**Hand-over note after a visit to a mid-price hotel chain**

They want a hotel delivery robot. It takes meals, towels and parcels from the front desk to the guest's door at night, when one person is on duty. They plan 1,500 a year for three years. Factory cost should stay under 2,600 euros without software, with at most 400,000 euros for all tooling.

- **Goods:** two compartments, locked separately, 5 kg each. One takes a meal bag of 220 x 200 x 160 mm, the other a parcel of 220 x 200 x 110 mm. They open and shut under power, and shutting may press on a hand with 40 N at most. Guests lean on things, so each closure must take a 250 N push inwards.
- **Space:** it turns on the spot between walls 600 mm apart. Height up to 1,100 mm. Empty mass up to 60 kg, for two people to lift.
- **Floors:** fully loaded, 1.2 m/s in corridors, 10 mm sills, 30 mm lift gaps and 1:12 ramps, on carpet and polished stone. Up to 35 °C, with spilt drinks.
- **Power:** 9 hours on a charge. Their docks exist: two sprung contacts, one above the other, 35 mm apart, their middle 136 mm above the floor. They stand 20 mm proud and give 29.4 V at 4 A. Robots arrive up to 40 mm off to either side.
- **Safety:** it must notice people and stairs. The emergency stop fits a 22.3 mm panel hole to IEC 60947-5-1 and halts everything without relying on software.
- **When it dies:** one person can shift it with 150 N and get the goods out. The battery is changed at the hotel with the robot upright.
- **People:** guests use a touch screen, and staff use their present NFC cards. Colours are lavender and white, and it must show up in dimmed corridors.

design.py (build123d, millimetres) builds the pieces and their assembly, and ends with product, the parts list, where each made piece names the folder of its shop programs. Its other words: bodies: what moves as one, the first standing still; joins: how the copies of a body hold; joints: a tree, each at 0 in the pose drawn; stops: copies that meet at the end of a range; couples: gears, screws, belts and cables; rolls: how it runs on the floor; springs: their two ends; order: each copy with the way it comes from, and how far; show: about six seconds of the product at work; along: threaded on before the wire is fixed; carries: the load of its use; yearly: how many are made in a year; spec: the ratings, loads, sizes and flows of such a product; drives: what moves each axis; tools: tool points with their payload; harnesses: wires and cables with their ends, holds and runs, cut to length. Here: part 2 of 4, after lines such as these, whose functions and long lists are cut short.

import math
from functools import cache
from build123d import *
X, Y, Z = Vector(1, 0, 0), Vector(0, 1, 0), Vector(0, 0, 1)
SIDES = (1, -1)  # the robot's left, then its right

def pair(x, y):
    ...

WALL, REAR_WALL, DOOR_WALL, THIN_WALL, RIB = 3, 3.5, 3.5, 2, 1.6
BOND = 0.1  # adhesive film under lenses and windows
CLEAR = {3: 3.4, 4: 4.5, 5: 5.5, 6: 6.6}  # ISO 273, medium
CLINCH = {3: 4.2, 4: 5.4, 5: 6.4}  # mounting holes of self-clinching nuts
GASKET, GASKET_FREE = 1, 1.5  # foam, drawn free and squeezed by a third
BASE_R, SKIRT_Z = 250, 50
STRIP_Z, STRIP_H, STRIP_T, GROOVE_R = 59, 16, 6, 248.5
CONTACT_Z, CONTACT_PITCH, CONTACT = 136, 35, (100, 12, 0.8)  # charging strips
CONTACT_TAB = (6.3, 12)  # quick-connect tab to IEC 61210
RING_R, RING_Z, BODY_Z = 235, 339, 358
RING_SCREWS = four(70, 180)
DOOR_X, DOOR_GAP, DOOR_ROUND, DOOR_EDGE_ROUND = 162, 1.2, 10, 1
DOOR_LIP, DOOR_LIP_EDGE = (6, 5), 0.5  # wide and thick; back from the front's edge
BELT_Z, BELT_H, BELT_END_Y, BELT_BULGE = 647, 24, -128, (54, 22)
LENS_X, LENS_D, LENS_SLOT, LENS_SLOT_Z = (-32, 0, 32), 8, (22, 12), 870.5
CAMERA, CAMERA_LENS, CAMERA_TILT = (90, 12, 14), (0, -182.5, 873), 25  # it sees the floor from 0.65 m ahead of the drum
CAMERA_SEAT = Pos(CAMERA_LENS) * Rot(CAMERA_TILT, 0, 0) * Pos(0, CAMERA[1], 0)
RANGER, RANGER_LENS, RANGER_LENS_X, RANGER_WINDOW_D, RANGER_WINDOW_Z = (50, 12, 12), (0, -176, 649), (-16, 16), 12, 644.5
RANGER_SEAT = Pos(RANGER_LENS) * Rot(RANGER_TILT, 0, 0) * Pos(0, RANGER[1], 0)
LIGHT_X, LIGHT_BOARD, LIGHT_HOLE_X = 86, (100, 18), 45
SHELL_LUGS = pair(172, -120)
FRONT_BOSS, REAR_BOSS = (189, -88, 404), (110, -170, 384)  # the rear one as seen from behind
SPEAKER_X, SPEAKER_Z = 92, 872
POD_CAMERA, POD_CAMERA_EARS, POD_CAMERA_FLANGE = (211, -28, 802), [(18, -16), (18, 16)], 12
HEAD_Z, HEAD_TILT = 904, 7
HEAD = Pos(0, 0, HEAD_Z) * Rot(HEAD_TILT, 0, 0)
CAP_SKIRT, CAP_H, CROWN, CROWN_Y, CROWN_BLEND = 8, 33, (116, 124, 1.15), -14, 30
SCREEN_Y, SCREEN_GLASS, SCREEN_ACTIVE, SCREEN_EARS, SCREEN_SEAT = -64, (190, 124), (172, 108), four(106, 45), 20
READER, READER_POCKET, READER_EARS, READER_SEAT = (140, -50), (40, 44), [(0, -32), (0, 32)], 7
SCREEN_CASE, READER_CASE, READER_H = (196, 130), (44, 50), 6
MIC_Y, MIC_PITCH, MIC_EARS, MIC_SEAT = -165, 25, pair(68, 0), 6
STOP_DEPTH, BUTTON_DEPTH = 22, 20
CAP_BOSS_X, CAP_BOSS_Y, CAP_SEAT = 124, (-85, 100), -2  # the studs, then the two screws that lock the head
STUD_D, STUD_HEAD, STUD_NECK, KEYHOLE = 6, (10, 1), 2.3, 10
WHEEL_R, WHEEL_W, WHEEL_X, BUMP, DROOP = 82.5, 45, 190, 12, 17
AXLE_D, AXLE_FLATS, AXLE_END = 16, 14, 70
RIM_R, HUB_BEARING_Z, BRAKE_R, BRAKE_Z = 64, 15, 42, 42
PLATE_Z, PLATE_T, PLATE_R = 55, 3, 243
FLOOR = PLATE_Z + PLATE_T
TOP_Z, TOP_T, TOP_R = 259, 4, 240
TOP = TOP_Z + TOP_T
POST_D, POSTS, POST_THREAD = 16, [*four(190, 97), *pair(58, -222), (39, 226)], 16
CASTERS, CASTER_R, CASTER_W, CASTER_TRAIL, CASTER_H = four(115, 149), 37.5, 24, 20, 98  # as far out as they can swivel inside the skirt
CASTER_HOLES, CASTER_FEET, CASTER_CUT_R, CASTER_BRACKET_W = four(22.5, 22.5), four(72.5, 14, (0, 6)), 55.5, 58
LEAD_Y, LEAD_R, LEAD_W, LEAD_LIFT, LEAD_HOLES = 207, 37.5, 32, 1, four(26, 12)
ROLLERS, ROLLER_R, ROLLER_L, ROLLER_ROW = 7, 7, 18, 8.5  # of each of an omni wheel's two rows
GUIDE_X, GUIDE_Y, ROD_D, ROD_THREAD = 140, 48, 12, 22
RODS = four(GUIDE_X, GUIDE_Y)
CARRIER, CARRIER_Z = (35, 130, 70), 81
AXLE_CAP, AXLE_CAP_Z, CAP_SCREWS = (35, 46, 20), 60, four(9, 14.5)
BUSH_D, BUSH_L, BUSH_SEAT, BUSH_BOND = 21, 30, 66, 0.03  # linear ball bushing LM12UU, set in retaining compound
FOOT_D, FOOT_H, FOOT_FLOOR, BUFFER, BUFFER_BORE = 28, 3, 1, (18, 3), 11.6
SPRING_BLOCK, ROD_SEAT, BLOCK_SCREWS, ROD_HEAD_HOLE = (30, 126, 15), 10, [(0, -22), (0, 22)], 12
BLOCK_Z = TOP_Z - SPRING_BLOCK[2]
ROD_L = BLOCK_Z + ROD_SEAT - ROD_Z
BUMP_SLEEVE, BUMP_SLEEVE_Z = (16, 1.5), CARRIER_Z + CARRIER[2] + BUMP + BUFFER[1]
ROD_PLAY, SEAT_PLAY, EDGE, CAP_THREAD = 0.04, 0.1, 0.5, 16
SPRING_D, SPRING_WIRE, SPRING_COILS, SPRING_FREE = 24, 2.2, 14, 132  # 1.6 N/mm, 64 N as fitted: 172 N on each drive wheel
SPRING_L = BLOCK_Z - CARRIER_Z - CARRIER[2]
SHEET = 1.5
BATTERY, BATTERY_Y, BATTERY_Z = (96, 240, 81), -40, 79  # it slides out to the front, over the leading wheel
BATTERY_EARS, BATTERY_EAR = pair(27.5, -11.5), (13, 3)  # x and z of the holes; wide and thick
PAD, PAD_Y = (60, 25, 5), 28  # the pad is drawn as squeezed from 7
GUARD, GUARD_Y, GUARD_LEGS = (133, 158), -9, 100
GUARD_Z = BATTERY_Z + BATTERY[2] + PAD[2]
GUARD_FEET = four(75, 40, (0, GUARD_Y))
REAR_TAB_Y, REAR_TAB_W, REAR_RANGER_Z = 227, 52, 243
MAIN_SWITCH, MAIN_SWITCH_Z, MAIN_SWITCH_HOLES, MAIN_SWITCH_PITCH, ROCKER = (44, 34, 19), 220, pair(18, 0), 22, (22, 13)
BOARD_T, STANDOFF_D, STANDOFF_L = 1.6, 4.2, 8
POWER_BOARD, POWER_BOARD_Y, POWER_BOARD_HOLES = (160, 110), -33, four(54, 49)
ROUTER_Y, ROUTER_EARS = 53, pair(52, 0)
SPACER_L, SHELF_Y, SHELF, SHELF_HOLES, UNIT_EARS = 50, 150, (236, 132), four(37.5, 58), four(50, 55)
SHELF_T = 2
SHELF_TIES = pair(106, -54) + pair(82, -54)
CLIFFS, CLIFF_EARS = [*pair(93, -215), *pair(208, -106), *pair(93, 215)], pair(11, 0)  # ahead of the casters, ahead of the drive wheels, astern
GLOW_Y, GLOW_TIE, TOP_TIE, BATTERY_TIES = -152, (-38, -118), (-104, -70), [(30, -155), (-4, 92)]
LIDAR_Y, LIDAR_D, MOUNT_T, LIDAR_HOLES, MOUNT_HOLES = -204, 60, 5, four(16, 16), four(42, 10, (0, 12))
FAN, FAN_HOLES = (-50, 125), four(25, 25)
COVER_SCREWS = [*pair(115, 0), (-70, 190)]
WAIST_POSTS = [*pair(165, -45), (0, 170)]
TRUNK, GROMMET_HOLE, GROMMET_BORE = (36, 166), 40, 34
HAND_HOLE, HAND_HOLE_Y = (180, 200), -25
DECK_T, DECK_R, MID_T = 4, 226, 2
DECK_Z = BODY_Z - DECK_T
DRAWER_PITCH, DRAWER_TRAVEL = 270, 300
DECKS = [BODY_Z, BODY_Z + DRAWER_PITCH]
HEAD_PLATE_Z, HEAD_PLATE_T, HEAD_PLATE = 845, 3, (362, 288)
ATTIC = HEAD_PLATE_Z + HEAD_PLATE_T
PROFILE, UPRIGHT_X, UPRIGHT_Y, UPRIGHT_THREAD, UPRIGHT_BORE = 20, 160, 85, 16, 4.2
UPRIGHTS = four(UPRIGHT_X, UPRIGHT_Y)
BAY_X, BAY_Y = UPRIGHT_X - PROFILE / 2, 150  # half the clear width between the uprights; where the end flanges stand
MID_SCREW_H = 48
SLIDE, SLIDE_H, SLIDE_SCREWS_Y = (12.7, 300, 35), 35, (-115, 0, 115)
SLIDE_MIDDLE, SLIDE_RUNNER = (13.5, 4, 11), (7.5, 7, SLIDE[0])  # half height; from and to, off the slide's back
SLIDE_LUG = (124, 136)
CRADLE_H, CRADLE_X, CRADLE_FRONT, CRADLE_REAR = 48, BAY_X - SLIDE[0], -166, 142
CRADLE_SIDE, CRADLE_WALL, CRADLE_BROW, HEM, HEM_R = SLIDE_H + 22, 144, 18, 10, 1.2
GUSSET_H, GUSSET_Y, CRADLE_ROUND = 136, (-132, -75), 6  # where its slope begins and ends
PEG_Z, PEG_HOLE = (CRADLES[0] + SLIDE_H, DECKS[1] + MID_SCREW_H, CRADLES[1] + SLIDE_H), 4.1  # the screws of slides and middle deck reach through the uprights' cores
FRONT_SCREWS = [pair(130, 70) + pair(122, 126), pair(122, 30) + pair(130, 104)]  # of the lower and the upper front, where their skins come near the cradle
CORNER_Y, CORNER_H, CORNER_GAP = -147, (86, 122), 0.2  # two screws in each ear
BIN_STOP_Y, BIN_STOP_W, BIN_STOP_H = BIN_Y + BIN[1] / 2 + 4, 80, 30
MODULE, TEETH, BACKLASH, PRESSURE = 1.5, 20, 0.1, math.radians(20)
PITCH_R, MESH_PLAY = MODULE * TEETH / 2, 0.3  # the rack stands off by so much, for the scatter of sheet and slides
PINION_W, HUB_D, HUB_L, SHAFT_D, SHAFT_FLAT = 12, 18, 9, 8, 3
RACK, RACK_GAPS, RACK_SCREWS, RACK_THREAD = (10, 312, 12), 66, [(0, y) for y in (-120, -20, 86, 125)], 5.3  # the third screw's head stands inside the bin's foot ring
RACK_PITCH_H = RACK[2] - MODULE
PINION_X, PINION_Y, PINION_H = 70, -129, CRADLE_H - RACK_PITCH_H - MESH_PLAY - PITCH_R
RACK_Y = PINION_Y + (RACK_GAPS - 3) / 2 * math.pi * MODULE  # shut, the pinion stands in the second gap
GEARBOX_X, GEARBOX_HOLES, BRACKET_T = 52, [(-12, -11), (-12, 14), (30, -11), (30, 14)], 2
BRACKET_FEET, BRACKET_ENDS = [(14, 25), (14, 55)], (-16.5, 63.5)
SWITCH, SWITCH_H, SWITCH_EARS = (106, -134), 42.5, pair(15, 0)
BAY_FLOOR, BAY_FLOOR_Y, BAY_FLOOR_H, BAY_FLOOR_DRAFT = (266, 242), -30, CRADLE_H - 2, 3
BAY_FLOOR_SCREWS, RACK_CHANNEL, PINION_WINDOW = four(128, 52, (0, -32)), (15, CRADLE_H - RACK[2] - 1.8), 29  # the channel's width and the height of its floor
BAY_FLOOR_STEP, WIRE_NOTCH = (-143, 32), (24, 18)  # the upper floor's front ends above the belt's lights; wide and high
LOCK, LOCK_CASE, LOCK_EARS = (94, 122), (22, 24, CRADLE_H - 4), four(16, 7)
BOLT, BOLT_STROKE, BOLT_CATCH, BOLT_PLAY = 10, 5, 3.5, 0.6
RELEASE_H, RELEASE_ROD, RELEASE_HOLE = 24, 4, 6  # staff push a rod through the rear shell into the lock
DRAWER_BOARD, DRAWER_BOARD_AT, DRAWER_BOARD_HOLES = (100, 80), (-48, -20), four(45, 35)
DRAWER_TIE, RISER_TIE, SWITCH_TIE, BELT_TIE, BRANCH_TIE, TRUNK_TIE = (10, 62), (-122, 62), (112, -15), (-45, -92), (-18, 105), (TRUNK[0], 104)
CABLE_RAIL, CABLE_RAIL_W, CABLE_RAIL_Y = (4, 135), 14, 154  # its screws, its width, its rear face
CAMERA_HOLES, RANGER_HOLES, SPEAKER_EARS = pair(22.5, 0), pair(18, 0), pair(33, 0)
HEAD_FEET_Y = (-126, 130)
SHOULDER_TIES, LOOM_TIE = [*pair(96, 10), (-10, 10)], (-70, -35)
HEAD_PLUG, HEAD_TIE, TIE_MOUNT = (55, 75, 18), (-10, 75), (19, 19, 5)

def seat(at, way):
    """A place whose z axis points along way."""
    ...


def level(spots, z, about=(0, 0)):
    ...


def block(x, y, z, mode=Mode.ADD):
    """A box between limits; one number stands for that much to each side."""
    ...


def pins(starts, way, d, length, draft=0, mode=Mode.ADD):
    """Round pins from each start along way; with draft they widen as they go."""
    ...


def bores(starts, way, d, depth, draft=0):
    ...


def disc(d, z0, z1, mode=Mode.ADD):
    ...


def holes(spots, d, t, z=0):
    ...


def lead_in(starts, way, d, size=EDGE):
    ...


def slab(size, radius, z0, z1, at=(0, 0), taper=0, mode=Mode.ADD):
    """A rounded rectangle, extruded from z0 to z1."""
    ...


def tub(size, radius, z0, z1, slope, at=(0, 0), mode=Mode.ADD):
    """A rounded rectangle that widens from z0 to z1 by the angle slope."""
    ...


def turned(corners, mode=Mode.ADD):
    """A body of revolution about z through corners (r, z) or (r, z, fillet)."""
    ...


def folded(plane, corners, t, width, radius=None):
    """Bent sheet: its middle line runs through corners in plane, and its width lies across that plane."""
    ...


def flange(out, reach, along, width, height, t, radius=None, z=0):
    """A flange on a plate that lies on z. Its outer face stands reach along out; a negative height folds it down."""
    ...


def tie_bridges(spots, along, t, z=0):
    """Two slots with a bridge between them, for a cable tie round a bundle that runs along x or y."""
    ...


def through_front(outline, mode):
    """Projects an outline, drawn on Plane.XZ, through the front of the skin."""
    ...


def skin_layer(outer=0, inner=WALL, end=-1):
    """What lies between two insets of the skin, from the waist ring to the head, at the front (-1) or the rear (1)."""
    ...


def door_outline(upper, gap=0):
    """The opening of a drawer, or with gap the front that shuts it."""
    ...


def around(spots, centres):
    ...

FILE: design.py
def make_top_plate():
    """The tab at its rear carries the main switch and the range sensor that looks astern."""
    t = TOP_T
    with BuildPart() as plate:
        disc(2 * TOP_R, 0, t)
        block(REAR_TAB_W / 2 + t, (REAR_TAB_Y - 3 * t, BASE_R), (0, t), Mode.SUBTRACT)
        flange(Y, REAR_TAB_Y, 0, REAR_TAB_W, MAIN_SWITCH_Z - TOP_Z - 13, t)
        with BuildSketch(Plane.XZ.offset(-REAR_TAB_Y)) as tab:
            for z, window, screws_at in ((MAIN_SWITCH_Z, [size + 1 for size in ROCKER], MAIN_SWITCH_HOLES), (REAR_RANGER_Z, (14, 8), RANGER_HOLES)):
                with Locations((0, z - TOP_Z)):
                    RectangleRounded(*window, 1)
                    with Locations(*screws_at):
                        Circle(CLEAR[3] / 2)
        extrude(tab.sketch, t, mode=Mode.SUBTRACT)
        slab(HAND_HOLE, 30, 0, t, (0, HAND_HOLE_Y), mode=Mode.SUBTRACT)
        slab((44, 44), 6, 0, t, (0, LIDAR_Y), mode=Mode.SUBTRACT)
        holes(POSTS + WAIST_POSTS + around(BLOCK_SCREWS, pair(GUIDE_X, 0)), CLEAR[6], t)
        holes(RODS, ROD_HEAD_HOLE, t)
        holes(COVER_SCREWS + around(MOUNT_HOLES, [(0, LIDAR_Y)]) + around(FAN_HOLES, [FAN]), CLINCH[4], t)
        holes([FAN], 56, t)
        holes([TRUNK], GROMMET_HOLE, t)
        tie_bridges([TRUNK_TIE, TOP_TIE, *BATTERY_TIES], Y, t)
    return plate.part


def make_lidar_mount():
    with BuildPart() as mount:
        slab((LIDAR_D - 4, LIDAR_D - 4), 6, 0, MOUNT_T)
        slab((100, 36), 6, 0, MOUNT_T, (0, 12))
        holes(MOUNT_HOLES + LIDAR_HOLES, CLEAR[4], MOUNT_T)
    return mount.part


def make_wheel_carrier():
    """Slides on the guide rods; the motor's axle lies with its upper flat in the channel."""
    width, length, height = CARRIER
    with BuildPart() as carrier:
        block(width / 2, length / 2, (0, height))
        block(width, AXLE_D / 2 + 0.1, (0, WHEEL_R + AXLE_FLATS / 2 - CARRIER_Z), Mode.SUBTRACT)
        seats = [(0, -GUIDE_Y), (0, GUIDE_Y)]
        holes(seats, BUSH_D + BUSH_BOND, BUSH_SEAT)
        holes(seats, ROD_D + 1, height)
        lead_in(level(seats, 0), Z, BUSH_D + BUSH_BOND)
        holes(CAP_SCREWS, 6, CAP_THREAD)
    return carrier.part


def make_axle_cap():
    """Bears on the axle's lower flat and stays 1 mm off the carrier, so that its screws squeeze the axle."""
    width, length, height = AXLE_CAP
    with BuildPart() as cap:
        block(width / 2, length / 2, (0, height))
        block(width, AXLE_D / 2 + 0.1, (WHEEL_R - AXLE_FLATS / 2 - AXLE_CAP_Z, height), Mode.SUBTRACT)
        holes(CAP_SCREWS, CLEAR[6], height)
    return cap.part


def make_spring_block():
    """Joins the upper ends of two guide rods, whose screws hold it down on the springs and keep the module together."""
    width, length, height = SPRING_BLOCK
    with BuildPart() as bridge:
        block(width / 2, length / 2, (0, height))
        seats = [(0, -GUIDE_Y), (0, GUIDE_Y)]
        holes(seats, ROD_D + SEAT_PLAY, ROD_SEAT)
        lead_in(level(seats, 0), Z, ROD_D + SEAT_PLAY)
        holes(seats, CLEAR[6], height)
        holes(BLOCK_SCREWS, 6, height)
    return bridge.part


def make_guide_foot():
    seat_r, r = (ROD_D + SEAT_PLAY) / 2, FOOT_D / 2
    with BuildPart() as foot:
        turned([(CLEAR[6] / 2, 0), (r, 0), (r, FOOT_H - EDGE), (r - EDGE, FOOT_H), (seat_r + EDGE, FOOT_H), (seat_r, FOOT_H - EDGE),
                (seat_r, FOOT_FLOOR), (CLEAR[6] / 2, FOOT_FLOOR)])
    return foot.part


def make_guide_rod():
    """A length of hardened and ground linear shaft."""
    r = ROD_D / 2
    with BuildPart() as rod:
        turned([(0, 0), (r - EDGE, 0), (r, EDGE), (r, ROD_L - EDGE), (r - EDGE, ROD_L), (0, ROD_L)])
        disc(6, 0, ROD_THREAD, Mode.SUBTRACT)
        disc(6, ROD_L - ROD_THREAD, ROD_L, Mode.SUBTRACT)
    return rod.part


def sleeve(outer, inner, length):
    with BuildPart() as tube:
        disc(outer, 0, length)
        disc(inner, 0, length, Mode.SUBTRACT)
    return tube.part


def make_bump_sleeve():
    """Backs the upper buffer and guides the spring."""
    d, wall = BUMP_SLEEVE
    return sleeve(d, d - 2 * wall, BLOCK_Z - BUMP_SLEEVE_Z)


def make_suspension_spring():
    return sleeve(SPRING_D, SPRING_D - 2 * SPRING_WIRE, SPRING_L)


def make_battery_guard():
    """Bridges the battery, presses it down through a pad, and carries power board and router."""
    t, rise, leg, end = SHEET, GUARD_Z - FLOOR, GUARD[0] / 2, GUARD_FEET[0][0] + 6
    with BuildPart() as guard:
        half = [(end, t / 2), (leg, t / 2), (leg, rise + t / 2)]
        folded(Plane.XZ, half + [(-x, z) for x, z in reversed(half)], t, GUARD_LEGS)
        slab((GUARD[0] - 8, GUARD[1]), 3, rise, rise + t)
        holes([(x, y - GUARD_Y) for x, y in GUARD_FEET], CLEAR[5], t)
        holes(around(POWER_BOARD_HOLES, [(0, POWER_BOARD_Y - GUARD_Y)]), STANDOFF_D, t, rise)
        holes(around(ROUTER_EARS, [(0, ROUTER_Y - GUARD_Y)]), CLINCH[3], t, rise)
    return guard.part


def make_shelf():
    with BuildPart() as shelf:
        with BuildSketch() as plan:
            Rectangle(*SHELF)
            chamfer(plan.vertices().group_by(Axis.Y)[-1], 35)
            fillet(plan.vertices(), 4)
        extrude(amount=SHELF_T)
        holes(SHELF_HOLES, CLEAR[4], SHELF_T)
        holes(UNIT_EARS, CLINCH[4], SHELF_T)
        tie_bridges(SHELF_TIES, Y, SHELF_T)
    return shelf.part


def make_charging_strip():
    """Its two tabs pass through the carrier; one takes the lead."""
    (length, width, t), (tab_w, tab_l) = CONTACT, CONTACT_TAB
    with BuildPart() as strip:
        slab((length - 5, width), 1.5, 0, t)
        for out in (X, -X):
            flange(out, length / 2, 0, tab_w, -tab_l, t)
    return strip.part


def bare_board(size, spots):
    with BuildPart() as board:
        slab(size, 3, 0, BOARD_T)
        holes(spots, 3.2, BOARD_T)
    return board.part


def make_power_board():
    return bare_board(POWER_BOARD, POWER_BOARD_HOLES)


def make_drawer_board():
    return bare_board(DRAWER_BOARD, DRAWER_BOARD_HOLES)


def make_light_board():
    return bare_board(LIGHT_BOARD, pair(LIGHT_HOLE_X, 0))


# ---------------------------------------------------------------- the upper frame and the drawers
def drawer_drive_holes(t):
    """What both decks have for a drawer's motor, lock, end switch and wires, and for the floor that covers them."""
    holes(around(BRACKET_FEET, [(GEARBOX_X, PINION_Y)]) + BAY_FLOOR_SCREWS, CLINCH[4], t)
    holes(around(SWITCH_EARS, [SWITCH]) + around(LOCK_EARS, [LOCK]), CLINCH[3], t)
    tie_bridges([DRAWER_TIE, RISER_TIE], X, t)
    tie_bridges([SWITCH_TIE], Y, t)


def sensor_tab(back, start_y, size, screws_at, t, radius=None):
    """A tab that leans forward from a plate's front edge, behind a sensor whose back stands at the place back; size is its width, and its height over that place."""
    way = back.y_axis.direction
    _, top_y, top_z = (back * Pos(0, t / 2, size[1])).position
    folded(Plane.YZ, [(start_y, t / 2), (top_y + (top_z - t / 2) * way.Z / way.Y, t / 2), (top_y, top_z)], t, size[0], radius)
    bores([(back * Pos(x, 0, 0)).position for x, _ in screws_at], way, CLEAR[3], t)


def make_lower_deck():
    t, radius, tab_w = DECK_T, 5, 16
    with BuildPart() as deck:
        disc(2 * DECK_R, 0, t)
        for (x, y, z), end, hole in ((FRONT_BOSS, -1, CLEAR[5]), (REAR_BOSS, 1, CLINCH[4])):
            for side in SIDES:
                block((side * x - tab_w / 2 - t, side * x + tab_w / 2 + t), (end * (-y - radius - t - 3), end * BASE_R), (0, t), Mode.SUBTRACT)
                flange(Y * end, -y, side * x, tab_w, z - DECK_Z + 8, t, radius)
                bores([(side * x, -end * y, z - DECK_Z)], -Y * end, hole, t)
        holes(WAIST_POSTS, CLEAR[6], t)
        holes(UPRIGHTS + RING_SCREWS, CLEAR[5], t)
        holes([TRUNK], GROMMET_HOLE, t)
        holes([CABLE_RAIL], CLINCH[4], t)
        drawer_drive_holes(t)
    return deck.part


def make_middle_deck():
    t, belt, back = MID_T, BELT_Z - DECKS[1] + MID_T, Pos(0, 0, MID_T - DECKS[1]) * RANGER_SEAT
    with BuildPart() as deck:
        slab((2 * BAY_X - 10, 2 * BAY_Y - 10), 4, 0, t)
        for x, y in UPRIGHTS:
            out = X * math.copysign(1, x)
            flange(out, BAY_X, y, PROFILE, t + MID_SCREW_H + 8, t)
            bores([out * BAY_X + Vector(0, y, t + MID_SCREW_H)], -out, CLEAR[4], t)
        block(RANGER[0] / 2 + 2 * t, (-BAY_Y, 11 - BAY_Y), (0, t), Mode.SUBTRACT)
        sensor_tab(back, 15 - BAY_Y, (RANGER[0], 10), RANGER_HOLES, t)
        bores([back.position], back.y_axis.direction, 13, t)
        for side in SIDES:
            flange(-Y, BAY_Y, side * LIGHT_X, LIGHT_BOARD[0] + 4, belt + 12, t)
        for spots, d in ((around(pair(LIGHT_HOLE_X, 0), pair(LIGHT_X, 0)), STANDOFF_D), (pair(LIGHT_X, 0), 14)):
            bores([(x, -BAY_Y, belt) for x, _ in spots], Y, d, t)
        holes(around(DRAWER_BOARD_HOLES, [DRAWER_BOARD_AT]), STANDOFF_D, t)
        drawer_drive_holes(t)
        tie_bridges([BELT_TIE, BRANCH_TIE], Y, t)
    return deck.part


def make_head_plate():
    t, radius, reach, back = HEAD_PLATE_T, 4, BAY_Y + HEAD_PLATE_T, Pos(0, 0, -HEAD_PLATE_Z) * CAMERA_SEAT
    with BuildPart() as plate:
        slab(HEAD_PLATE, 30, 0, t)
        sensor_tab(back, t - HEAD_PLATE[1] / 2, (64, CAMERA[2] / 2), CAMERA_HOLES, t, radius)
        for side in SIDES:
            flange(Y, reach, side * SPEAKER_X, 78, SPEAKER_Z - HEAD_PLATE_Z + 7, t, radius)
        bores([(x, reach, SPEAKER_Z - HEAD_PLATE_Z) for x, _ in around(SPEAKER_EARS, pair(SPEAKER_X, 0))], -Y, CLINCH[3], t)
        holes(UPRIGHTS, CLEAR[5], t)
        holes(SHELL_LUGS + [(x, -y) for x, y in SHELL_LUGS] + [CABLE_RAIL] + [spot for y in HEAD_FEET_Y for spot in pair(CAP_BOSS_X, y)], CLINCH[4], t)
        tie_bridges([TRUNK_TIE, LOOM_TIE], Y, t)
        tie_bridges(SHOULDER_TIES, X, t)
    return plate.part


def make_cable_rail():
    """Spans from the lower deck to the head plate, and keeps the trunk clear of the drawers."""
    t, height, back = SHEET, HEAD_PLATE_Z - BODY_Z, CABLE_RAIL_Y - CABLE_RAIL[1] - SHEET / 2
    with BuildPart() as rail:
        folded(Plane.XZ, [(t / 2, 8), (t / 2, -back), (height - t / 2, -back), (height - t / 2, 8)], t, CABLE_RAIL_W)
        bores([(0, 0, 0)], X, CLEAR[4], t)
        bores([(height, 0, 0)], -X, CLEAR[4], t)
    return rail.part


def upright_section():
    """One quarter after another of the 20 x 20 profile with 6 mm T-slots."""
    half = [(10, 9), (10, 3.1), (8.2, 3.1), (8.2, 5.5), (6.6, 5.5), (3.9, 2.8)]
    quarter = [(x, -y) for x, y in half] + half[::-1]
    return [corner for turn in ((1, 0), (0, 1), (-1, 0), (0, -1)) for corner in ((x * turn[0] - y * turn[1], x * turn[1] + y * turn[0]) for x, y in quarter)]


def make_upright():
    length = HEAD_PLATE_Z - BODY_Z
    with BuildPart() as upright:
        with BuildSketch():
            Polygon(*upright_section(), align=None)
            Circle(UPRIGHT_BORE / 2, mode=Mode.SUBTRACT)
        extrude(amount=length)
        disc(5, 0, UPRIGHT_THREAD, Mode.SUBTRACT)
        disc(5, length - UPRIGHT_THREAD, length, Mode.SUBTRACT)
        bores([(-PROFILE / 2, 0, z - BODY_Z) for z in PEG_Z], X, PEG_HOLE, PROFILE)
    return upright.part


def make_head_bracket():
    """Stands on the head plate, and slopes with the head, whose stud slides back into its keyhole."""
    t = BRACKET_T
    front, rear = HEAD_FEET_Y[0] + 15, HEAD_FEET_Y[1] - 15
    middle = (HEAD * Pos(0, 0, CAP_SEAT - t / 2)).position
    tops = [(y, middle.Z - ATTIC + (y - middle.Y) * math.tan(math.radians(HEAD_TILT))) for y in (front, rear)]
    with BuildPart() as bracket:
        folded(Plane.YZ, [(front - 23, t / 2), (front, t / 2), *tops, (rear, t / 2), (rear + 23, t / 2)], t, 26)
        holes([(0, y) for y in HEAD_FEET_Y], CLEAR[5], t)
        with BuildSketch(Plane(Pos(0, 0, -ATTIC) * HEAD * Pos(0, 0, CAP_SEAT))):
            stud, screw = CAP_BOSS_Y
            with Locations((0, stud - KEYHOLE / 2)):
                SlotCenterToCenter(KEYHOLE + 2, STUD_D + 0.4, rotation=90)
            with Locations((0, stud - KEYHOLE)):
                Circle(STUD_HEAD[0] / 2 + 0.5)
            with Locations((0, screw)):
                Circle(CLINCH[4] / 2)
        extrude(amount=-t, mode=Mode.SUBTRACT)
    return bracket.part


def cradle_side(side):
    """A side wall with a hem along its top, and the gusset that rises from it to the front wall's ear."""
    t, (slope_start, slope_end), front, rear = SHEET, GUSSET_Y, CRADLE_FRONT + 8, CRADLE_REAR - 4
    x, crest = CRADLE_X - t / 2, CRADLE_SIDE - HEM_R - t
    back = x - 2 * HEM_R - t
    flange(X * side, CRADLE_X, (front + rear) / 2, rear - front, crest - 2 * t, t)
    with BuildSketch(Plane.XZ.offset(-rear)) as hem:
        with BuildLine():
            Line((side * x, crest - 3 * t), (side * x, crest))
            ThreePointArc((side * x, crest), (side * (x + back) / 2, CRADLE_SIDE - t / 2), (side * back, crest))
            Line((side * back, crest), (side * back, CRADLE_SIDE - HEM))
        trace(line_width=t)
    extrude(hem.sketch, rear - slope_end - 3 * t, dir=-Y)
    with BuildSketch(Plane.YZ.offset(side * x)) as gusset:
        Polygon((front, crest - 2 * t), (slope_end, crest - 2 * t), (slope_start, GUSSET_H), (front, GUSSET_H), align=None)
        fillet(gusset.vertices().group_by(Axis.Y)[-1], CRADLE_ROUND)
    extrude(gusset.sketch, t / 2, both=True)
    bores([(side * CRADLE_X, y, SLIDE_H) for y in SLIDE_SCREWS_Y], -X * side, CLEAR[4], t)
    bores([(side * CRADLE_X, CORNER_Y, h) for h in CORNER_H], -X * side, CLINCH[4], t)


def make_cradle():
    """Carries bin, rack and drawer front. The lock's bolt rises through its floor, whose rear edge the end switch feels. A brow and two screwed ears brace its front wall."""
    t, low, ear_end = SHEET, CRADLE_SIDE + 1, CORNER_Y + 10
    ear, wall, brow = CRADLE_X + CORNER_GAP + t / 2, CRADLE_FRONT + t / 2, CRADLE_WALL - t / 2
    with BuildPart() as cradle:
        flange(-Y, -CRADLE_FRONT, 0, 2 * CRADLE_X - 13, GUSSET_H, t)
        folded(Plane.YZ, [(wall, low), (wall, brow), (CRADLE_FRONT + CRADLE_BROW, brow)], t, 2 * CRADLE_X - 6)
        fillet(cradle.edges().filter_by(Axis.Z).group_by(Axis.Y)[-1], CRADLE_ROUND)
        half = [(ear, ear_end), (ear, wall)]
        folded(Plane.XY.offset((low + GUSSET_H) / 2), half + [(-x, y) for x, y in reversed(half)], t, GUSSET_H - low)
        fillet(cradle.edges().filter_by(Axis.X).group_by(Axis.Y)[-1], CRADLE_ROUND)
        slab((2 * CRADLE_X - 8, CRADLE_REAR - CRADLE_FRONT - 4), 2, 0, t, (0, (CRADLE_REAR + CRADLE_FRONT + 4) / 2))
        for side in SIDES:
            cradle_side(side)
            bores([(side * (ear - t / 2), CORNER_Y, h) for h in CORNER_H], X * side, CLEAR[5], t)
        block(BIN_STOP_W / 2 + 2 * t, (BIN_STOP_Y - 4, CRADLE_REAR), (0, t), Mode.SUBTRACT)
        flange(Y, BIN_STOP_Y, 0, BIN_STOP_W, BIN_STOP_H, t)
        fillet(cradle.edges().filter_by(Axis.Y).filter_by_position(Axis.Z, BIN_STOP_H - 0.1, BIN_STOP_H + 0.1).group_by(Axis.Y)[-1], CRADLE_ROUND)
        bores([(x, CRADLE_FRONT, z) for spots in FRONT_SCREWS for x, z in spots], Y, CLEAR[5], t)
        slab((BOLT + 6, BOLT + 2 * BOLT_PLAY), 1, 0, t, LOCK, mode=Mode.SUBTRACT)
        holes(around(RACK_SCREWS, [(PINION_X, 0)]), CLEAR[3], t)
    return cradle.part


def bay_floor_body(inset):
    """A low box with a channel for the rack and a recess for each screw. An inset body runs on below the deck."""
    width, floor = RACK_CHANNEL
    with BuildPart() as body:
        tub([size - 2 * inset for size in BAY_FLOOR], 5 - inset, BAY_FLOOR_H - inset, -inset, BAY_FLOOR_DRAFT, (0, BAY_FLOOR_Y))
        tub((width + 2 * inset, 2 * BASE_R), 1, floor - inset, CRADLE_H, BAY_FLOOR_DRAFT, (PINION_X, 0), Mode.SUBTRACT)
        for x, y in BAY_FLOOR_SCREWS:
            tub((32 + 2 * inset, 12 + 2 * inset), 5 + inset, THIN_WALL - inset, CRADLE_H, BAY_FLOOR_DRAFT, (x + math.copysign(10, x), y), Mode.SUBTRACT)
    return body.part


def wire_notches(plane, spots, size=WIRE_NOTCH, z=0):
    """Notches in the lower edge of the wall that stands at plane."""
    with BuildSketch(plane) as notches:
        with Locations(*((u, z) for u in spots)):
            Trapezoid(*size, 80, align=(Align.CENTER, Align.MIN))
    extrude(notches.sketch, 6, both=True, mode=Mode.SUBTRACT)


def make_lower_bay_floor():
    """Covers motor, pinion and wires against fingers and spills. Only the pinion's tips stand through it, at the bottom of the channel that the rack fills."""
    with BuildPart() as floor:
        add(bay_floor_body(0))
        add(bay_floor_body(THIN_WALL), mode=Mode.SUBTRACT)
        tub((RACK_CHANNEL[0] - 0.6, PINION_WINDOW), 1, RACK_CHANNEL[1], RACK_CHANNEL[1] - THIN_WALL, BAY_FLOOR_DRAFT, (PINION_X, PINION_Y), Mode.SUBTRACT)
        holes(BAY_FLOOR_SCREWS, CLEAR[4] + 0.5, THIN_WALL)
        wire_notches(Plane.XZ.offset(-BAY_FLOOR_Y - BAY_FLOOR[1] / 2), (BRANCH_TIE[0], LOCK[0] - 4))
        wire_notches(Plane.YZ.offset(-BAY_FLOOR[0] / 2), (RISER_TIE[1],))
    return floor.part


def make_upper_bay_floor():
    """Covers the drawer board too. Its front stands over the flanges of the belt's lights, and lets the range sensor's lead in."""
    y, height = BAY_FLOOR_STEP
    with BuildPart() as floor:
        add(make_lower_bay_floor())
        with BuildSketch(Plane.YZ):
            Polygon((-BASE_R, 0), (y, 0), (y - 2, height), (-BASE_R, height), align=None)
        extrude(amount=BASE_R, both=True, mode=Mode.SUBTRACT)
        wire_notches(Plane.XZ.offset(BAY_FLOOR[1] / 2 - BAY_FLOOR_Y), (0,), (16, 10), height)
    return floor.part


def make_motor_bracket():
    t = BRACKET_T
    middle, width = sum(BRACKET_ENDS) / 2, BRACKET_ENDS[1] - BRACKET_ENDS[0]
    with BuildPart() as bracket:
        folded(Plane.XZ.offset(-middle), [(BRACKET_FEET[0][0] + 8, t / 2), (t / 2, t / 2), (t / 2, PINION_H + 20)], t, width)
        holes(BRACKET_FEET, CLEAR[4], t)
        bores([(0, y, PINION_H + z) for y, z in GEARBOX_HOLES], X, CLEAR[3], t)
        bores([(0, 0, PINION_H)], X, 12.3, t)
    return bracket.part

def make_pinion():
    """Involute, 20 degrees; a set screw in the hub bears on the shaft's flat."""
    base, root, tip = PITCH_R * math.cos(PRESSURE), PITCH_R - 1.25 * MODULE, PITCH_R + MODULE

    def flank(r, side):
        roll = math.acos(min(base / r, 1))
        half = (math.pi * MODULE / 2 - BACKLASH) / (2 * PITCH_R) + math.tan(PRESSURE) - PRESSURE - math.tan(roll) + roll
        return r * math.cos(half), side * r * math.sin(half)

    with BuildSketch() as tooth:
        with BuildLine():
            for side in SIDES:
                ThreePointArc(flank(base, side), flank(PITCH_R, side), flank(tip, side))
            Line(flank(tip, 1), flank(tip, -1))
            Polyline(flank(base, 1), flank(root - 1, 1), flank(root - 1, -1), flank(base, -1))
        make_face()
    with BuildPart() as pinion:
        with BuildSketch(Plane.XY.offset(HUB_L)):
            Circle(root)
            with PolarLocations(0, TEETH):
                add(tooth.sketch)
        extrude(amount=PINION_W)
        disc(HUB_D, 0, HUB_L)
        disc(SHAFT_D, 0, HUB_L + PINION_W, Mode.SUBTRACT)
        lead_in([(0, 0, 0)], Z, SHAFT_D)
        bores([(0, 0, HUB_L / 2)], -X, 4, HUB_D)
    return pinion.part


def make_rack():
    """Hangs under the cradle with its teeth down, and stiffens its floor."""
    half, slope = (math.pi * MODULE / 2 + BACKLASH) / 2, math.tan(PRESSURE)
    with BuildPart() as rack:
        block(RACK[0] / 2, (RACK_Y - RACK[1] / 2, RACK_Y + RACK[1] / 2), (-RACK[2], 0))
        with BuildSketch(Plane.YZ.shift_origin((0, RACK_Y, 0))):
            with GridLocations(math.pi * MODULE, 0, RACK_GAPS, 1):
                Polygon(*pair(half - 1.25 * MODULE * slope, 1.25 * MODULE - RACK_PITCH_H), *pair(-half - MODULE * slope, -MODULE - RACK_PITCH_H), align=None)
        extrude(amount=RACK[0], both=True, mode=Mode.SUBTRACT)
        bores(level(RACK_SCREWS, 0), -Z, 3, RACK_THREAD)
    return rack.part


# ---------------------------------------------------------------- bought parts, to catalogue sizes
# The sockets of bought units: plug, middle of the mouth, way out, way of the pin row.
SOCKETS = {
    "Servo driver": {"left phases": ("MR30", (60, -22, 16), X, Y), "left encoder": ("JST PH 8", (60, 2, 16), X, Y), "supply": ("XT60", (60, 32, 16), X, Y),
                     "right phases": ("MR30", (-60, -22, 16), -X, Y), "right encoder": ("JST PH 8", (-60, 2, 16), -X, Y), "bus": ("JST PH 3", (-60, 34, 16), -X, Y)},
    "Navigation computer": {"supply": ("JST XH 5", (60, -30, 28), X, Y), "head": ("RJ45", (60, 10, 26), X, Y), "router": ("USB-C", (60, 36, 12), X, Y),
                            "bus": ("JST PH 3", (-60, 36, 10), -X, Y), "front cliffs": ("JST PH 12", (-60, -8, 10), -X, Y), "rear cliffs": ("JST PH 6", (-60, 18, 10), -X, Y),
                            "lidar": ("JST XH 4", (-60, -32, 32), -X, Y), "fan": ("JST XH 2", (-60, 4, 34), -X, Y), "astern": ("JST PH 4", (-60, 34, 34), -X, Y)},
    "Battery": {"power": ("XT60", (30, 16 - BATTERY[1] / 2, BATTERY[2]), Z, X), "data": ("JST XH 4", (-4, 16 - BATTERY[1] / 2, BATTERY[2]), Z, X)},
    "Router": {"usb": ("USB-C", (45, -19, 14), X, Y)},
    "Lidar": {"link": ("JST XH 4", (0, 30, 16), Y, X)},
    "Cliff sensor": {"link": ("JST PH 3", (0, 0, 14), Z, X)},
    "Drawer gearmotor": {"link": ("JST PH 6", (-16, 112, -4), Y, X)},
    "End switch": {"link": ("JST PH 3", (0, 9, 12), Y, X)},
    "Drawer lock": {"link": ("JST PH 4", (0, -LOCK_CASE[1] / 2, 10), -Y, X)},
    "Range sensor": {"link": ("JST PH 4", (0, 0, 0), Y, X)},
    "Depth camera": {"usb": ("JST PH 4", (CAMERA[0] / 2, -CAMERA[1] / 2, 0), X, Z)},
    "Pod camera": {"usb": ("JST GH 4", (5, 10, 0), Y, Z)},
    "Speaker": {"link": ("JST PH 2", (0, 0, 12), -Y, X)},
    "Card reader": {"usb": ("JST GH 4", (8, 0, -2), -Z, Y)},
    "Microphone array": {"usb": ("JST GH 4", (-50, 7, 2), Y, X)},
    "Touchscreen": {"supply": ("JST XH 2", (-5, 65, 0), Y, X), "base": ("RJ45", (25, 65, 0), Y, X), "shoulders": ("JST PH 16", (-50, 65, 0), Y, X),
                    "reader": ("JST GH 5", (80, 14, -10), -Z, Y), "microphones": ("JST GH 6", (-60, -25, -10), -Z, X)},
}
PLUGS = {"XT60": (15.5, 8.2, 8), "MR30": (11.7, 5.5, 6), "RJ45": (11.7, 6.6, 13), "USB-C": (12, 6.5, 6.5)}  # wide, thick, how far it goes in
JST = {"XH": (2.5, 2.3, 5.7, 5), "PH": (2, 1.8, 4.5, 4.5), "GH": (1.25, 1.25, 4.2, 3)}  # pitch, end walls, thick, how far it goes in


def sockets(unit):
    for plug, at, out, row in SOCKETS[unit].values():
        if plug in PLUGS:
            wide, thick, deep = PLUGS[plug]
        else:
            _, family, ways = plug.split()
            pitch, ends, thick, deep = JST[family]
            wide = pitch * int(ways) + ends
        with Locations(Plane(at, x_dir=row, z_dir=out).location):
            Box(wide + 0.3, thick + 0.3, 2 * deep + 0.4, mode=Mode.SUBTRACT)
        if plug == "XT60":
            pins([Vector(at) + row * side * 3.6 for side in SIDES], -out, 3.5, deep + 1)


@cache
def make_screw(standard, d, length):
    head, high, key = {"ISO4762": {3: (5.5, 3, 2.5), 4: (7, 4, 3), 5: (8.5, 5, 4), 6: (10, 6, 5)}, "ISO7380": {4: (7.6, 2.2, 2.5), 6: (10.5, 3.3, 4)},
                       "TAPPING": {2.9: (5.5, 2.4, 2), 4.2: (8, 3.5, 3)}, "ISO4026": {4: (0, 0, 2)}}[standard][d]
    crown = {"ISO4762": [(head / 2, high - 0.3), (head / 2 - 0.3, high)], "ISO7380": [(head / 2, 0.3), (0.43 * head, high / 2), (0.23 * head, high)],
             "TAPPING": [(head / 2, 0.6 * high), (0.33 * head, high)]}
    point = (0.1 * d, 0.8 * d) if standard == "TAPPING" else (0.4 * d, 0.1 * d)
    with BuildPart() as screw:
        turned([(0, -length), (point[0], -length), (d / 2, point[1] - length), (d / 2, 0), *([(head / 2, 0), *crown[standard]] if head else []), (0, high)])
        with BuildSketch(Plane.XY.offset(high)):
            if standard == "TAPPING":
                Rectangle(key, key / 4)
                Rectangle(key / 4, key)
            else:
                RegularPolygon(key / 2, 6, major_radius=False)
        extrude(amount=-0.55 * (high or d), mode=Mode.SUBTRACT)
    return screw.part


def clinch_nut(d, body, height):
    with BuildPart() as nut:
        disc(body, 0, height)
        disc(CLINCH[d], -0.9, 0)
        disc(d, -0.9, height, Mode.SUBTRACT)
    return nut.part


def make_clinch_nut_m3():
    return clinch_nut(3, 6.3, 1.5)


def make_clinch_nut_m4():
    return clinch_nut(4, 7.9, 2)


def make_clinch_nut_m5():
    return clinch_nut(5, 8.7, 2)


def make_caster_nut():
    with BuildPart() as nut:
        with BuildSketch():
            RegularPolygon(5, 6, major_radius=False)
        extrude(amount=5.2)
        turned([(3, 5.2), (4.7, 5.2), (4, 7), (3, 7)])
        disc(6, 0, 7, Mode.SUBTRACT)
    return nut.part


def make_head_stud():
    with BuildPart() as stud:
        disc(STUD_D, 0, STUD_NECK)
        disc(STUD_HEAD[0], STUD_NECK, STUD_NECK + STUD_HEAD[1])
        disc(4.3, 0, STUD_NECK + STUD_HEAD[1], Mode.SUBTRACT)
    return stud.part


def gasket(outer, inner, radius):
    with BuildPart() as frame:
        slab(outer, 4, 0, GASKET_FREE)
        slab(inner, radius, 0, GASKET_FREE, mode=Mode.SUBTRACT)
    return frame.part


def make_screen_gasket():
    return gasket(SCREEN_CASE, SCREEN_GLASS, 3)


def make_reader_gasket():
    return gasket(READER_CASE, READER_POCKET, 6)


def make_hub_motor_stator():
    """Hollow axle with two flats, 27-slot stator, encoder and spring-applied brake; +z is outboard."""
    with BuildPart() as stator:
        turned([(4, -AXLE_END), (AXLE_D / 2, -AXLE_END), (AXLE_D / 2, -29), (8.5, -29), (8.5, -HUB_BEARING_Z), (11, -HUB_BEARING_Z), (11, -12), (24, -12), (24, -8),
                (11, -8), (11, -2), (34, -2), (34, -13), (54, -13), (54, 13), (34, 13), (34, 2), (11, 2), (11, HUB_BEARING_Z), (8.5, HUB_BEARING_Z), (8.5, 27),
                (BRAKE_R, 27), (BRAKE_R, BRAKE_Z - 0.2), (0, BRAKE_Z - 0.2), (0, -6), (4, -6)])
        with PolarLocations(48, 27):
            Box(14, 3, 30, mode=Mode.SUBTRACT)
        for side in SIDES:
            block((side * AXLE_FLATS / 2, side * AXLE_D), AXLE_D, (-AXLE_END, GUIDE_X + CARRIER[0] / 2 - WHEEL_X), Mode.SUBTRACT)
    return stator.part


def make_hub_motor_rotor():
    """Rim with the magnet ring, and the two end shields with the bearing seats, the seal's lip and the brake's bell."""
    z = HUB_BEARING_Z
    with BuildPart() as rotor:
        turned([(9, -28), (22, -28), (30, -21), (RIM_R, -21), (RIM_R, 21), (BRAKE_R + 5, 21), (BRAKE_R + 4, BRAKE_Z + 3, 3), (0, BRAKE_Z + 3),
                (0, BRAKE_Z), (BRAKE_R + 1, BRAKE_Z), (BRAKE_R + 1, 26), (15, 26), (15, z + 10), (17.5, z + 10), (17.5, z),
                (24, z), (28, 17), (58, 17), (58, 13), (54.5, 13), (54.5, -13), (58, -13), (58, -17), (28, -17), (24, -z), (17.5, -z), (17.5, -z - 10), (15, -z - 10), (15, -26), (9, -26)])
    return rotor.part


def make_hub_bearing_inner_ring():
    return sleeve(22.8, 17, 10)


def make_hub_bearing_outer_ring():
    return sleeve(35, 22.9, 10)


def make_tyre():
    half = WHEEL_W / 2
    with BuildPart() as tyre:
        turned([(RIM_R, -half + 2), (RIM_R + 3, -half), (WHEEL_R, -half, 9), (WHEEL_R, half, 9), (RIM_R + 3, half), (RIM_R, half - 2)])
        for z in (-7, 7):
            turned([(WHEEL_R - 2, z - 1), (WHEEL_R, z - 1.5), (WHEEL_R, z + 1.5), (WHEEL_R - 2, z + 1)], Mode.SUBTRACT)
    return tyre.part


def make_caster_plate():
    """Top plate with the upper ball race and the king pin; z = 0 is its mounting face."""
    with BuildPart() as plate:
        slab((58, 58), 6, -4, 0)
        turned([(0, -4), (22, -4), (22, -8), (6, -8), (6, -13.1), (11, -13.1), (11, -16), (0, -16)])
        holes(CASTER_HOLES, 6.5, 4, -4)
    return plate.part


def make_caster_fork():
    drop, inner = CASTER_R - CASTER_H, CASTER_W / 2 + 1.2
    with BuildPart() as fork:
        disc(46, -13, -8.05)
        for side in SIDES:
            with BuildSketch(Plane.YZ.offset(side * inner)):
                Polygon((-16, -13), (CASTER_TRAIL - 7, drop - 4), (CASTER_TRAIL + 8, drop), (16, -13), align=None)
                with Locations((CASTER_TRAIL, drop)):
                    Circle(8.5)
            extrude(amount=side * 2.5)
        pins([(-inner - 5, CASTER_TRAIL, drop)], X, 8, 2 * inner + 10)
        disc(12.1, -13, -8, Mode.SUBTRACT)
    return fork.part


def plain_wheel(r, width):
    half = width / 2
    with BuildPart() as wheel:
        turned([(4.05, -half - 1), (9, -half - 1), (9, -half), (r, -half, 5), (r, half, 5), (9, half), (9, half + 1), (4.05, half + 1)])
    return wheel.part


def make_caster_wheel():
    return plain_wheel(CASTER_R, CASTER_W)


def make_leading_fork():
    """Two angles on one axle; the wheel stands up between them."""
    drop, inner = LEAD_R + LEAD_LIFT - PLATE_Z, LEAD_W / 2 + 1.2
    with BuildPart() as fork:
        slab((64, 36), 4, -2, 0)
        block(inner, LEAD_R, (-2, 0), Mode.SUBTRACT)
        for side in SIDES:
            with BuildSketch(Plane.YZ.offset(side * inner)):
                Polygon((-16, -2), (-7, drop), (7, drop), (16, -2), align=None)
                with Locations((0, drop)):
                    Circle(7.5)
            extrude(amount=side * 2)
        pins([(-inner - 3, 0, drop)], X, 8, 2 * inner + 6)
        holes(LEAD_HOLES, CLEAR[4], 2, -2)
    return fork.part


def make_leading_wheel():
    """An omni wheel: two staggered rows of barrel rollers let it run sideways when the robot turns."""
    pitch_r, half = LEAD_R - ROLLER_R, ROLLER_L / 2
    end_r = math.sqrt(LEAD_R ** 2 - half ** 2) - pitch_r
    with BuildPart() as roller:
        with BuildSketch():
            with BuildLine():
                ThreePointArc((end_r, -half), (ROLLER_R, 0), (end_r, half))
                Polyline((end_r, half), (0, half), (0, -half), (end_r, -half))
            make_face()
        revolve(axis=Axis.Y)
        pins([(0, -half - 2, 0)], Y, 3, ROLLER_L + 4)
    with BuildPart() as wheel:
        add(plain_wheel(LEAD_R - 2, LEAD_W))
        for side in SIDES:
            with Locations((0, 0, side * ROLLER_ROW)):
                with PolarLocations(pitch_r, ROLLERS, side * 90 / ROLLERS):
                    Box(2 * ROLLER_R + 1, ROLLER_L + 1, 2 * ROLLER_R + 1, mode=Mode.SUBTRACT)
                    add(roller.part)
    return wheel.part


def make_guide_bush():
    return sleeve(BUSH_D, ROD_D + ROD_PLAY, BUSH_L)


def make_buffer():
    return sleeve(BUFFER[0], BUFFER_BORE, BUFFER[1])


def make_droop_buffer():
    return sleeve(FOOT_D, BUFFER_BORE, BUFFER[1])


def make_bumper_strip():
    """One to each base shell, so that either shell comes off alone. It switches after 1 mm and gives 4; its air chamber isn't drawn"""
    foot, crown = GROOVE_R + BOND / 2, GROOVE_R + STRIP_T
    with BuildPart() as strip:
        turned([(foot, 0), (crown, 0, 4), (crown, STRIP_H, 4), (foot, STRIP_H)])
        split(bisect_by=Plane.XZ.offset(0.25))
    return strip.part


def drawer_lip(upper):
    """Runs round the back of a drawer front, and is what meets a finger."""
    width, t = DOOR_LIP
    with BuildPart() as lip:
        add(skin_layer(DOOR_WALL + BOND, DOOR_WALL + t))
        through_front(door_outline(upper, DOOR_GAP + DOOR_LIP_EDGE), Mode.INTERSECT)
        through_front(door_outline(upper, DOOR_GAP + DOOR_LIP_EDGE + width), Mode.SUBTRACT)
    return lip.part


def make_lower_drawer_lip():
    return drawer_lip(False)


def make_upper_drawer_lip():
    return drawer_lip(True)


def make_battery():
    """Its front has a handle, and two ears that hang over the tray's edge."""
    front, (ear_w, ear_t) = -BATTERY[1] / 2, BATTERY_EAR
    with BuildPart() as pack:
        slab(BATTERY[:2], 8, 0, BATTERY[2])
        fillet(pack.edges().filter_by(Plane.XY), 4)
        for x, z in BATTERY_EARS:
            block((x - ear_w / 2, x + ear_w / 2), (front - ear_t, front), (z - 5.5, 15))
            bores([(x, front, z)], -Y, CLEAR[5], ear_t)
        half = [(37, front + 2), (37, front - 24)]
        folded(Plane.XY.offset(BATTERY[2] - 25), half + [(-x, y) for x, y in reversed(half)], 4, 16)
        sockets("Battery")
    return pack.part


def make_main_switch():
    """Mounted from behind its panel, which lies on y = 0. Its two tabs are 6.3 quick-connects to IEC 61210."""
    width, depth, height = MAIN_SWITCH
    with BuildPart() as switch:
        block(width / 2, (-depth, 0), height / 2)
        with BuildSketch():
            Polygon(*pair(-ROCKER[0] / 2, 0), (ROCKER[0] / 2, 15), (0, 11), (-ROCKER[0] / 2, 10), align=None)
        extrude(amount=ROCKER[1] / 2, both=True)
        bores(level(MAIN_SWITCH_HOLES, 0), -Y, 3, 7)
        for x, _ in pair(MAIN_SWITCH_PITCH / 2, 0):
            block((x - CONTACT_TAB[0] / 2, x + CONTACT_TAB[0] / 2), (-depth - CONTACT_TAB[1], -depth), CONTACT[2] / 2)
    return switch.part


def make_tie_mount():
    width, _, height = TIE_MOUNT
    with BuildPart() as mount:
        slab(TIE_MOUNT[:2], 2, 0, 1.5)
        block(width / 4, 2, (0, height))
        block(2.5, 2, (1.5, height - 1.5), Mode.SUBTRACT)
    return mount.part


def make_battery_pad():
    with BuildPart() as pad:
        slab(PAD[:2], 5, 0, PAD[2])
    return pad.part


def make_spacer():
    with BuildPart() as spacer:
        with BuildSketch():
            RegularPolygon(4, 6, major_radius=False)
        extrude(amount=SPACER_L)
        disc(4, -6, 0)
        disc(4, SPACER_L - 10, SPACER_L, Mode.SUBTRACT)
    return spacer.part


def make_standoff():
    return sleeve(STANDOFF_D, 3, STANDOFF_L)


def grommet(panel):
    bore, waist = GROMMET_BORE / 2, GROMMET_HOLE / 2
    with BuildPart() as ring:
        turned([(bore, -2, 1), (waist + 1.5, -2), (waist + 1.5, 0), (waist, 0), (waist, panel), (waist + 1.5, panel), (waist + 1.5, panel + 2), (bore, panel + 2, 1)])
    return ring.part


def make_plate_grommet():
    return grommet(TOP_T)


def make_deck_grommet():
    return grommet(DECK_T)


def shelf_unit(name, height):
    """A finned aluminium case with four ears."""
    with BuildPart() as unit:
        slab((120, 96), 3, 0, height)
        with Locations((0, 0, height)):
            with GridLocations(8, 0, 13, 1):
                Box(4, 100, 8, mode=Mode.SUBTRACT)
        for side in SIDES:
            slab((12, 120), 3, 0, 2, (side * UNIT_EARS[0][0], 0))
        holes(UNIT_EARS, CLEAR[4], 2)
        sockets(name)
    return unit.part


def make_servo_driver():
    return shelf_unit("Servo driver", 32)


def make_navigation_computer():
    return shelf_unit("Navigation computer", 45)


def make_router():
    with BuildPart() as router:
        slab((90, 60), 4, 0, 25)
        slab((114, 14), 3, 0, 2)
        holes(ROUTER_EARS, CLEAR[3], 2)
        sockets("Router")
    return router.part


def make_lidar():
    height = RING_Z - 2 - TOP - MOUNT_T
    with BuildPart() as lidar:
        slab((LIDAR_D, LIDAR_D), 3, 0, height - 19)
        turned([(0, height - 19), (LIDAR_D / 2 - 1, height - 19), (LIDAR_D / 2 - 2, height, 2), (0, height)])
        holes(LIDAR_HOLES, 4, 9)
        sockets("Lidar")
    return lidar.part


def make_fan():
    with BuildPart() as fan:
        slab((60, 60), 4, 0, 15)
        disc(57, 0, 15, Mode.SUBTRACT)
        disc(26, 1, 15)
        with Locations((0, 0, 14)):
            with PolarLocations(20, 4):
                Box(19, 3, 2)
        with Locations((0, 0, 7)):
            with PolarLocations(19, 7):
                Box(15, 14, 1, rotation=(40, 0, 0))
        holes(FAN_HOLES, CLEAR[4], 15)
    return fan.part


def make_cliff_sensor():
    with BuildPart() as sensor:
        slab((14, 12), 1, 0, 14)
        slab((30, 9), 2, 0, 2)
        holes(CLIFF_EARS, CLEAR[3], 2)
        holes(pair(3, 0), 4, 1)
        sockets("Cliff sensor")
    return sensor.part


def make_slot_nut():
    """For the 6 mm slot; z = 0 is the profile's face."""
    with BuildPart() as nut:
        with BuildSketch(Plane.XZ):
            half = [(2.9, -0.4), (2.9, -1.8), (5.2, -1.8), (5.2, -3.4), (3.6, -5)]
            Polygon(*half, *((-x, z) for x, z in reversed(half)), align=None)
        extrude(amount=5, both=True)
        disc(4, -5, 0, Mode.SUBTRACT)
    return nut.part


def slide_member(size, play=0, mode=Mode.ADD):
    """A moving member with its two ball tracks, or with play its way; z = 0 is the slide's back."""
    half, low, high = size
    with BuildSketch(Plane.XZ) as section:
        side = [(half + play, high), (half + play, low + 3 + play), (half + 2 + 2 * play, low + 1.5), (half + play, low - play)]
        Polygon(*side, *((-x, z) for x, z in reversed(side)), align=None)
    extrude(section.sketch, SLIDE[1] / 2 - (0 if play else 2), both=True, mode=mode)


def make_slide_rail():
    with BuildPart() as rail:
        block(SLIDE[2] / 2, SLIDE[1] / 2, (0, SLIDE[0] - 3))
        slide_member(SLIDE_MIDDLE, 0.05, Mode.SUBTRACT)
        block(SLIDE_MIDDLE[0] - 1, SLIDE[1], (1.5, SLIDE[0]), Mode.SUBTRACT)
        holes([(0, -UPRIGHT_Y), (0, UPRIGHT_Y)], CLEAR[4], 2)
    return rail.part


def make_slide_middle():
    """Its pinion rolls between racks in rail and runner, so it runs at half speed and gives the drive no knock. The runner's lug ends the travel."""
    with BuildPart() as middle:
        slide_member(SLIDE_MIDDLE)
        slide_member(SLIDE_RUNNER, 0.05, Mode.SUBTRACT)
        block(4, (SLIDE_LUG[0] - DRAWER_TRAVEL / 2 - 0.2, SLIDE_LUG[1] + 0.2), SLIDE[0], Mode.SUBTRACT)
        holes([(0, -UPRIGHT_Y), (0, UPRIGHT_Y)], 10, SLIDE[0])
    return middle.part


def make_slide_runner():
    with BuildPart() as runner:
        slide_member(SLIDE_RUNNER)
        block(3, SLIDE_LUG, (SLIDE_MIDDLE[1] + 0.5, SLIDE[0]))
        holes([(0, y) for y in SLIDE_SCREWS_Y], 4, SLIDE[0])
    return runner.part


def make_drawer_gearmotor():
    """Bevel gearbox, planetary stage, motor and encoder; the origin is where the shaft leaves the mounting face."""
    with BuildPart() as case:
        block((-30, 0), (-18, 40), (-17, 19))
        pins([(-16, 40, 0)], Y, 31, 57)
        pins([(-16, 97, 0)], Y, 28, 15)
        pins([(0, 0, 0)], X, 12, 2)
        bores([(-20, 0, 0)], X, SHAFT_D + 0.05, 22)
        bores([(-16, 0, 0)], X, 28.2, 8.2)
        bores([(0, y, z) for y, z in GEARBOX_HOLES], -X, 3, 7)
        sockets("Drawer gearmotor")
    return case.part


def make_gearmotor_shaft():
    """Output shaft with its flat, and the bevel wheel on it."""
    with BuildPart() as shaft:
        pins([(-19.9, 0, 0)], X, SHAFT_D - 0.02, 42)
        pins([(-15.9, 0, 0)], X, 28, 8)
        block((3, 30), SHAFT_D, (SHAFT_FLAT, SHAFT_D), Mode.SUBTRACT)
    return shaft.part


def make_end_switch():
    with BuildPart() as switch:
        slab((18, 18), 1, 0, SWITCH_H)
        slab((38, 12), 2, 0, 2)
        holes(SWITCH_EARS, CLEAR[3], 2)
        sockets("End switch")
    return switch.part


def make_drawer_lock():
    """Solenoid, return spring and door sensor in one case. A funnel at its rear leads the release rod to the bolt."""
    _, length, height = LOCK_CASE
    with BuildPart() as lock:
        slab(LOCK_CASE[:2], 1, 0, height)
        slab((40, length), 2, 0, 2)
        holes(LOCK_EARS, CLEAR[3], 2)
        block(BOLT / 2 + 0.05, BOLT / 2 + 0.05, (3, height), Mode.SUBTRACT)
        bores([(0, length / 2, RELEASE_H)], -Y, RELEASE_ROD + 0.3, length)
        lead_in([(0, length / 2, RELEASE_H)], -Y, RELEASE_ROD + 0.3, 4)
        sockets("Drawer lock")
    return lock.part


def make_lock_bolt():
    """The shutting drawer presses it down by its bevel, and the release rod by the ramp in its window."""
    half, top, rod = BOLT / 2, CRADLE_H + BOLT_CATCH, RELEASE_H - RELEASE_ROD / 2
    with BuildPart() as bolt:
        with BuildSketch(Plane.YZ):
            Polygon((-half, 3 + BOLT_STROKE), (half, 3 + BOLT_STROKE), (half, top), (half - 1.5, top), (-half, top - BOLT_STROKE), align=None)
        extrude(amount=half, both=True)
        with BuildSketch(Plane.YZ):
            roof = rod + RELEASE_ROD + BOLT_STROKE + 0.5
            Polygon((-half, rod + BOLT_STROKE), (half, rod - 0.5), (half, roof), (-half, roof), align=None)
        extrude(amount=RELEASE_ROD / 2 + 0.5, both=True, mode=Mode.SUBTRACT)
    return bolt.part


def make_range_sensor():
    with BuildPart() as sensor:
        block(RANGER[0] / 2, (-RANGER[1], 0), RANGER[2] / 2)
        bores([(x, -RANGER[1], 0) for x in RANGER_LENS_X], Y, LENS_D, 1)
        bores([(x, 0, 0) for x, _ in RANGER_HOLES], -Y, 3, 7)
        sockets("Range sensor")
    return sensor.part


def make_depth_camera():
    with BuildPart() as camera:
        with BuildSketch(Plane.XZ):
            RectangleRounded(CAMERA[0], CAMERA[2], 1.5)
        extrude(amount=CAMERA[1])
        bores([(x, -CAMERA[1], 0) for x in LENS_X], Y, LENS_D, 1)
        bores([(x, 0, 0) for x, _ in CAMERA_HOLES], -Y, 3, 7)
        sockets("Depth camera")
    return camera.part


def make_pod_camera():
    """Stands upright and looks ahead; x = 0 is its inner side."""
    with BuildPart() as camera:
        block((0, 17), 10, 26)
        block((POD_CAMERA_FLANGE, POD_CAMERA_FLANGE + 2), (10, 23), 21)
        bores([(8.5, -10, z) for z in (-16, 16)], Y, LENS_D, 1)
        bores([(POD_CAMERA_FLANGE, y, z) for y, z in POD_CAMERA_EARS], X, CLEAR[3], 2)
        sockets("Pod camera")
    return camera.part


def make_speaker():
    with BuildPart() as speaker:
        block(28, (0, 24), 16)
        block(38, (0, 2), 6)
        bores([(0, 24, 0)], -Y, 28, 2)
        bores([(x, 0, 0) for x, _ in SPEAKER_EARS], Y, CLEAR[3], 2)
        sockets("Speaker")
    return speaker.part


def make_touchscreen():
    """Cover glass, display and the computer behind it; z = 0 is the top of its ears."""
    top = CAP_H - SCREEN_SEAT
    with BuildPart() as screen:
        slab(SCREEN_CASE, 4, -10, top - WALL - GASKET)
        slab(SCREEN_GLASS, 3, 0, top)
        slab(SCREEN_ACTIVE, 1, top - 0.3, top, mode=Mode.SUBTRACT)
        for _, y in SCREEN_EARS[:2]:
            slab((222, 12), 3, -2, 0, (0, y))
        holes(SCREEN_EARS, CLEAR[3], 2, -2)
        sockets("Touchscreen")
    return screen.part


def make_card_reader():
    with BuildPart() as reader:
        slab(READER_CASE, 4, -2, READER_H)
        slab((10, 73), 3, -2, 0)
        holes(READER_EARS, CLEAR[3], 2, -2)
        sockets("Card reader")
    return reader.part


def make_microphone_array():
    with BuildPart() as array:
        slab((120, 14), 2, -2, 7)
        slab((145, 9), 3, -2, 0)
        holes(MIC_EARS, CLEAR[3], 2, -2)
        holes([(k * MIC_PITCH, 0) for k in range(-2, 3)], 3, 1, 6)
        sockets("Microphone array")
    return array.part


def panel_button(d, head_d, head_h, depth):
    with BuildPart() as button:
        turned([(0, -depth), (d / 2 - 1, -depth), (d / 2 - 1, -12), (d / 2, -12), (d / 2, 0), (d / 2 + 2, 0), (d / 2 + 2, 1.5), (d / 2 - 3, 1.5),
                (d / 2 - 3, head_h / 2), (head_d / 2, head_h / 2), (head_d / 2, head_h, head_h / 4), (0, head_h)])
    return button.part


def make_stop_button():
    return panel_button(22, 30, 15, STOP_DEPTH)


def make_push_button():
    return panel_button(16, 13, 4, BUTTON_DEPTH)


def make_release_button():
    """A key switch that springs back; the key comes out only when it is off."""
    with BuildPart() as lock:
        add(panel_button(16, 13, 4, BUTTON_DEPTH))
        block(0.9, 3.5, (-8, 4), Mode.SUBTRACT)
    return lock.part


def panel_nut(d):
    with BuildPart() as nut:
        with BuildSketch():
            RegularPolygon(d / 2 + 1.5 + (d > 20), 6, major_radius=False)
            Circle(d / 2, mode=Mode.SUBTRACT)
        extrude(amount=3)
    return nut.part


def make_stop_button_nut():
    return panel_nut(22)


def make_button_nut():
    return panel_nut(16)


# ---------------------------------------------------------------- where the copies stand
HERE, BEHIND = Location(), Rot(0, 0, 180)
MIDDLE_Z = DECKS[1] - MID_T
LIGHT_Y = -BAY_Y + MID_T - STANDOFF_L


def on(spots, z, about=(0, 0), way=Z):
    return [seat(at, way) for at in level(spots, z, about)]
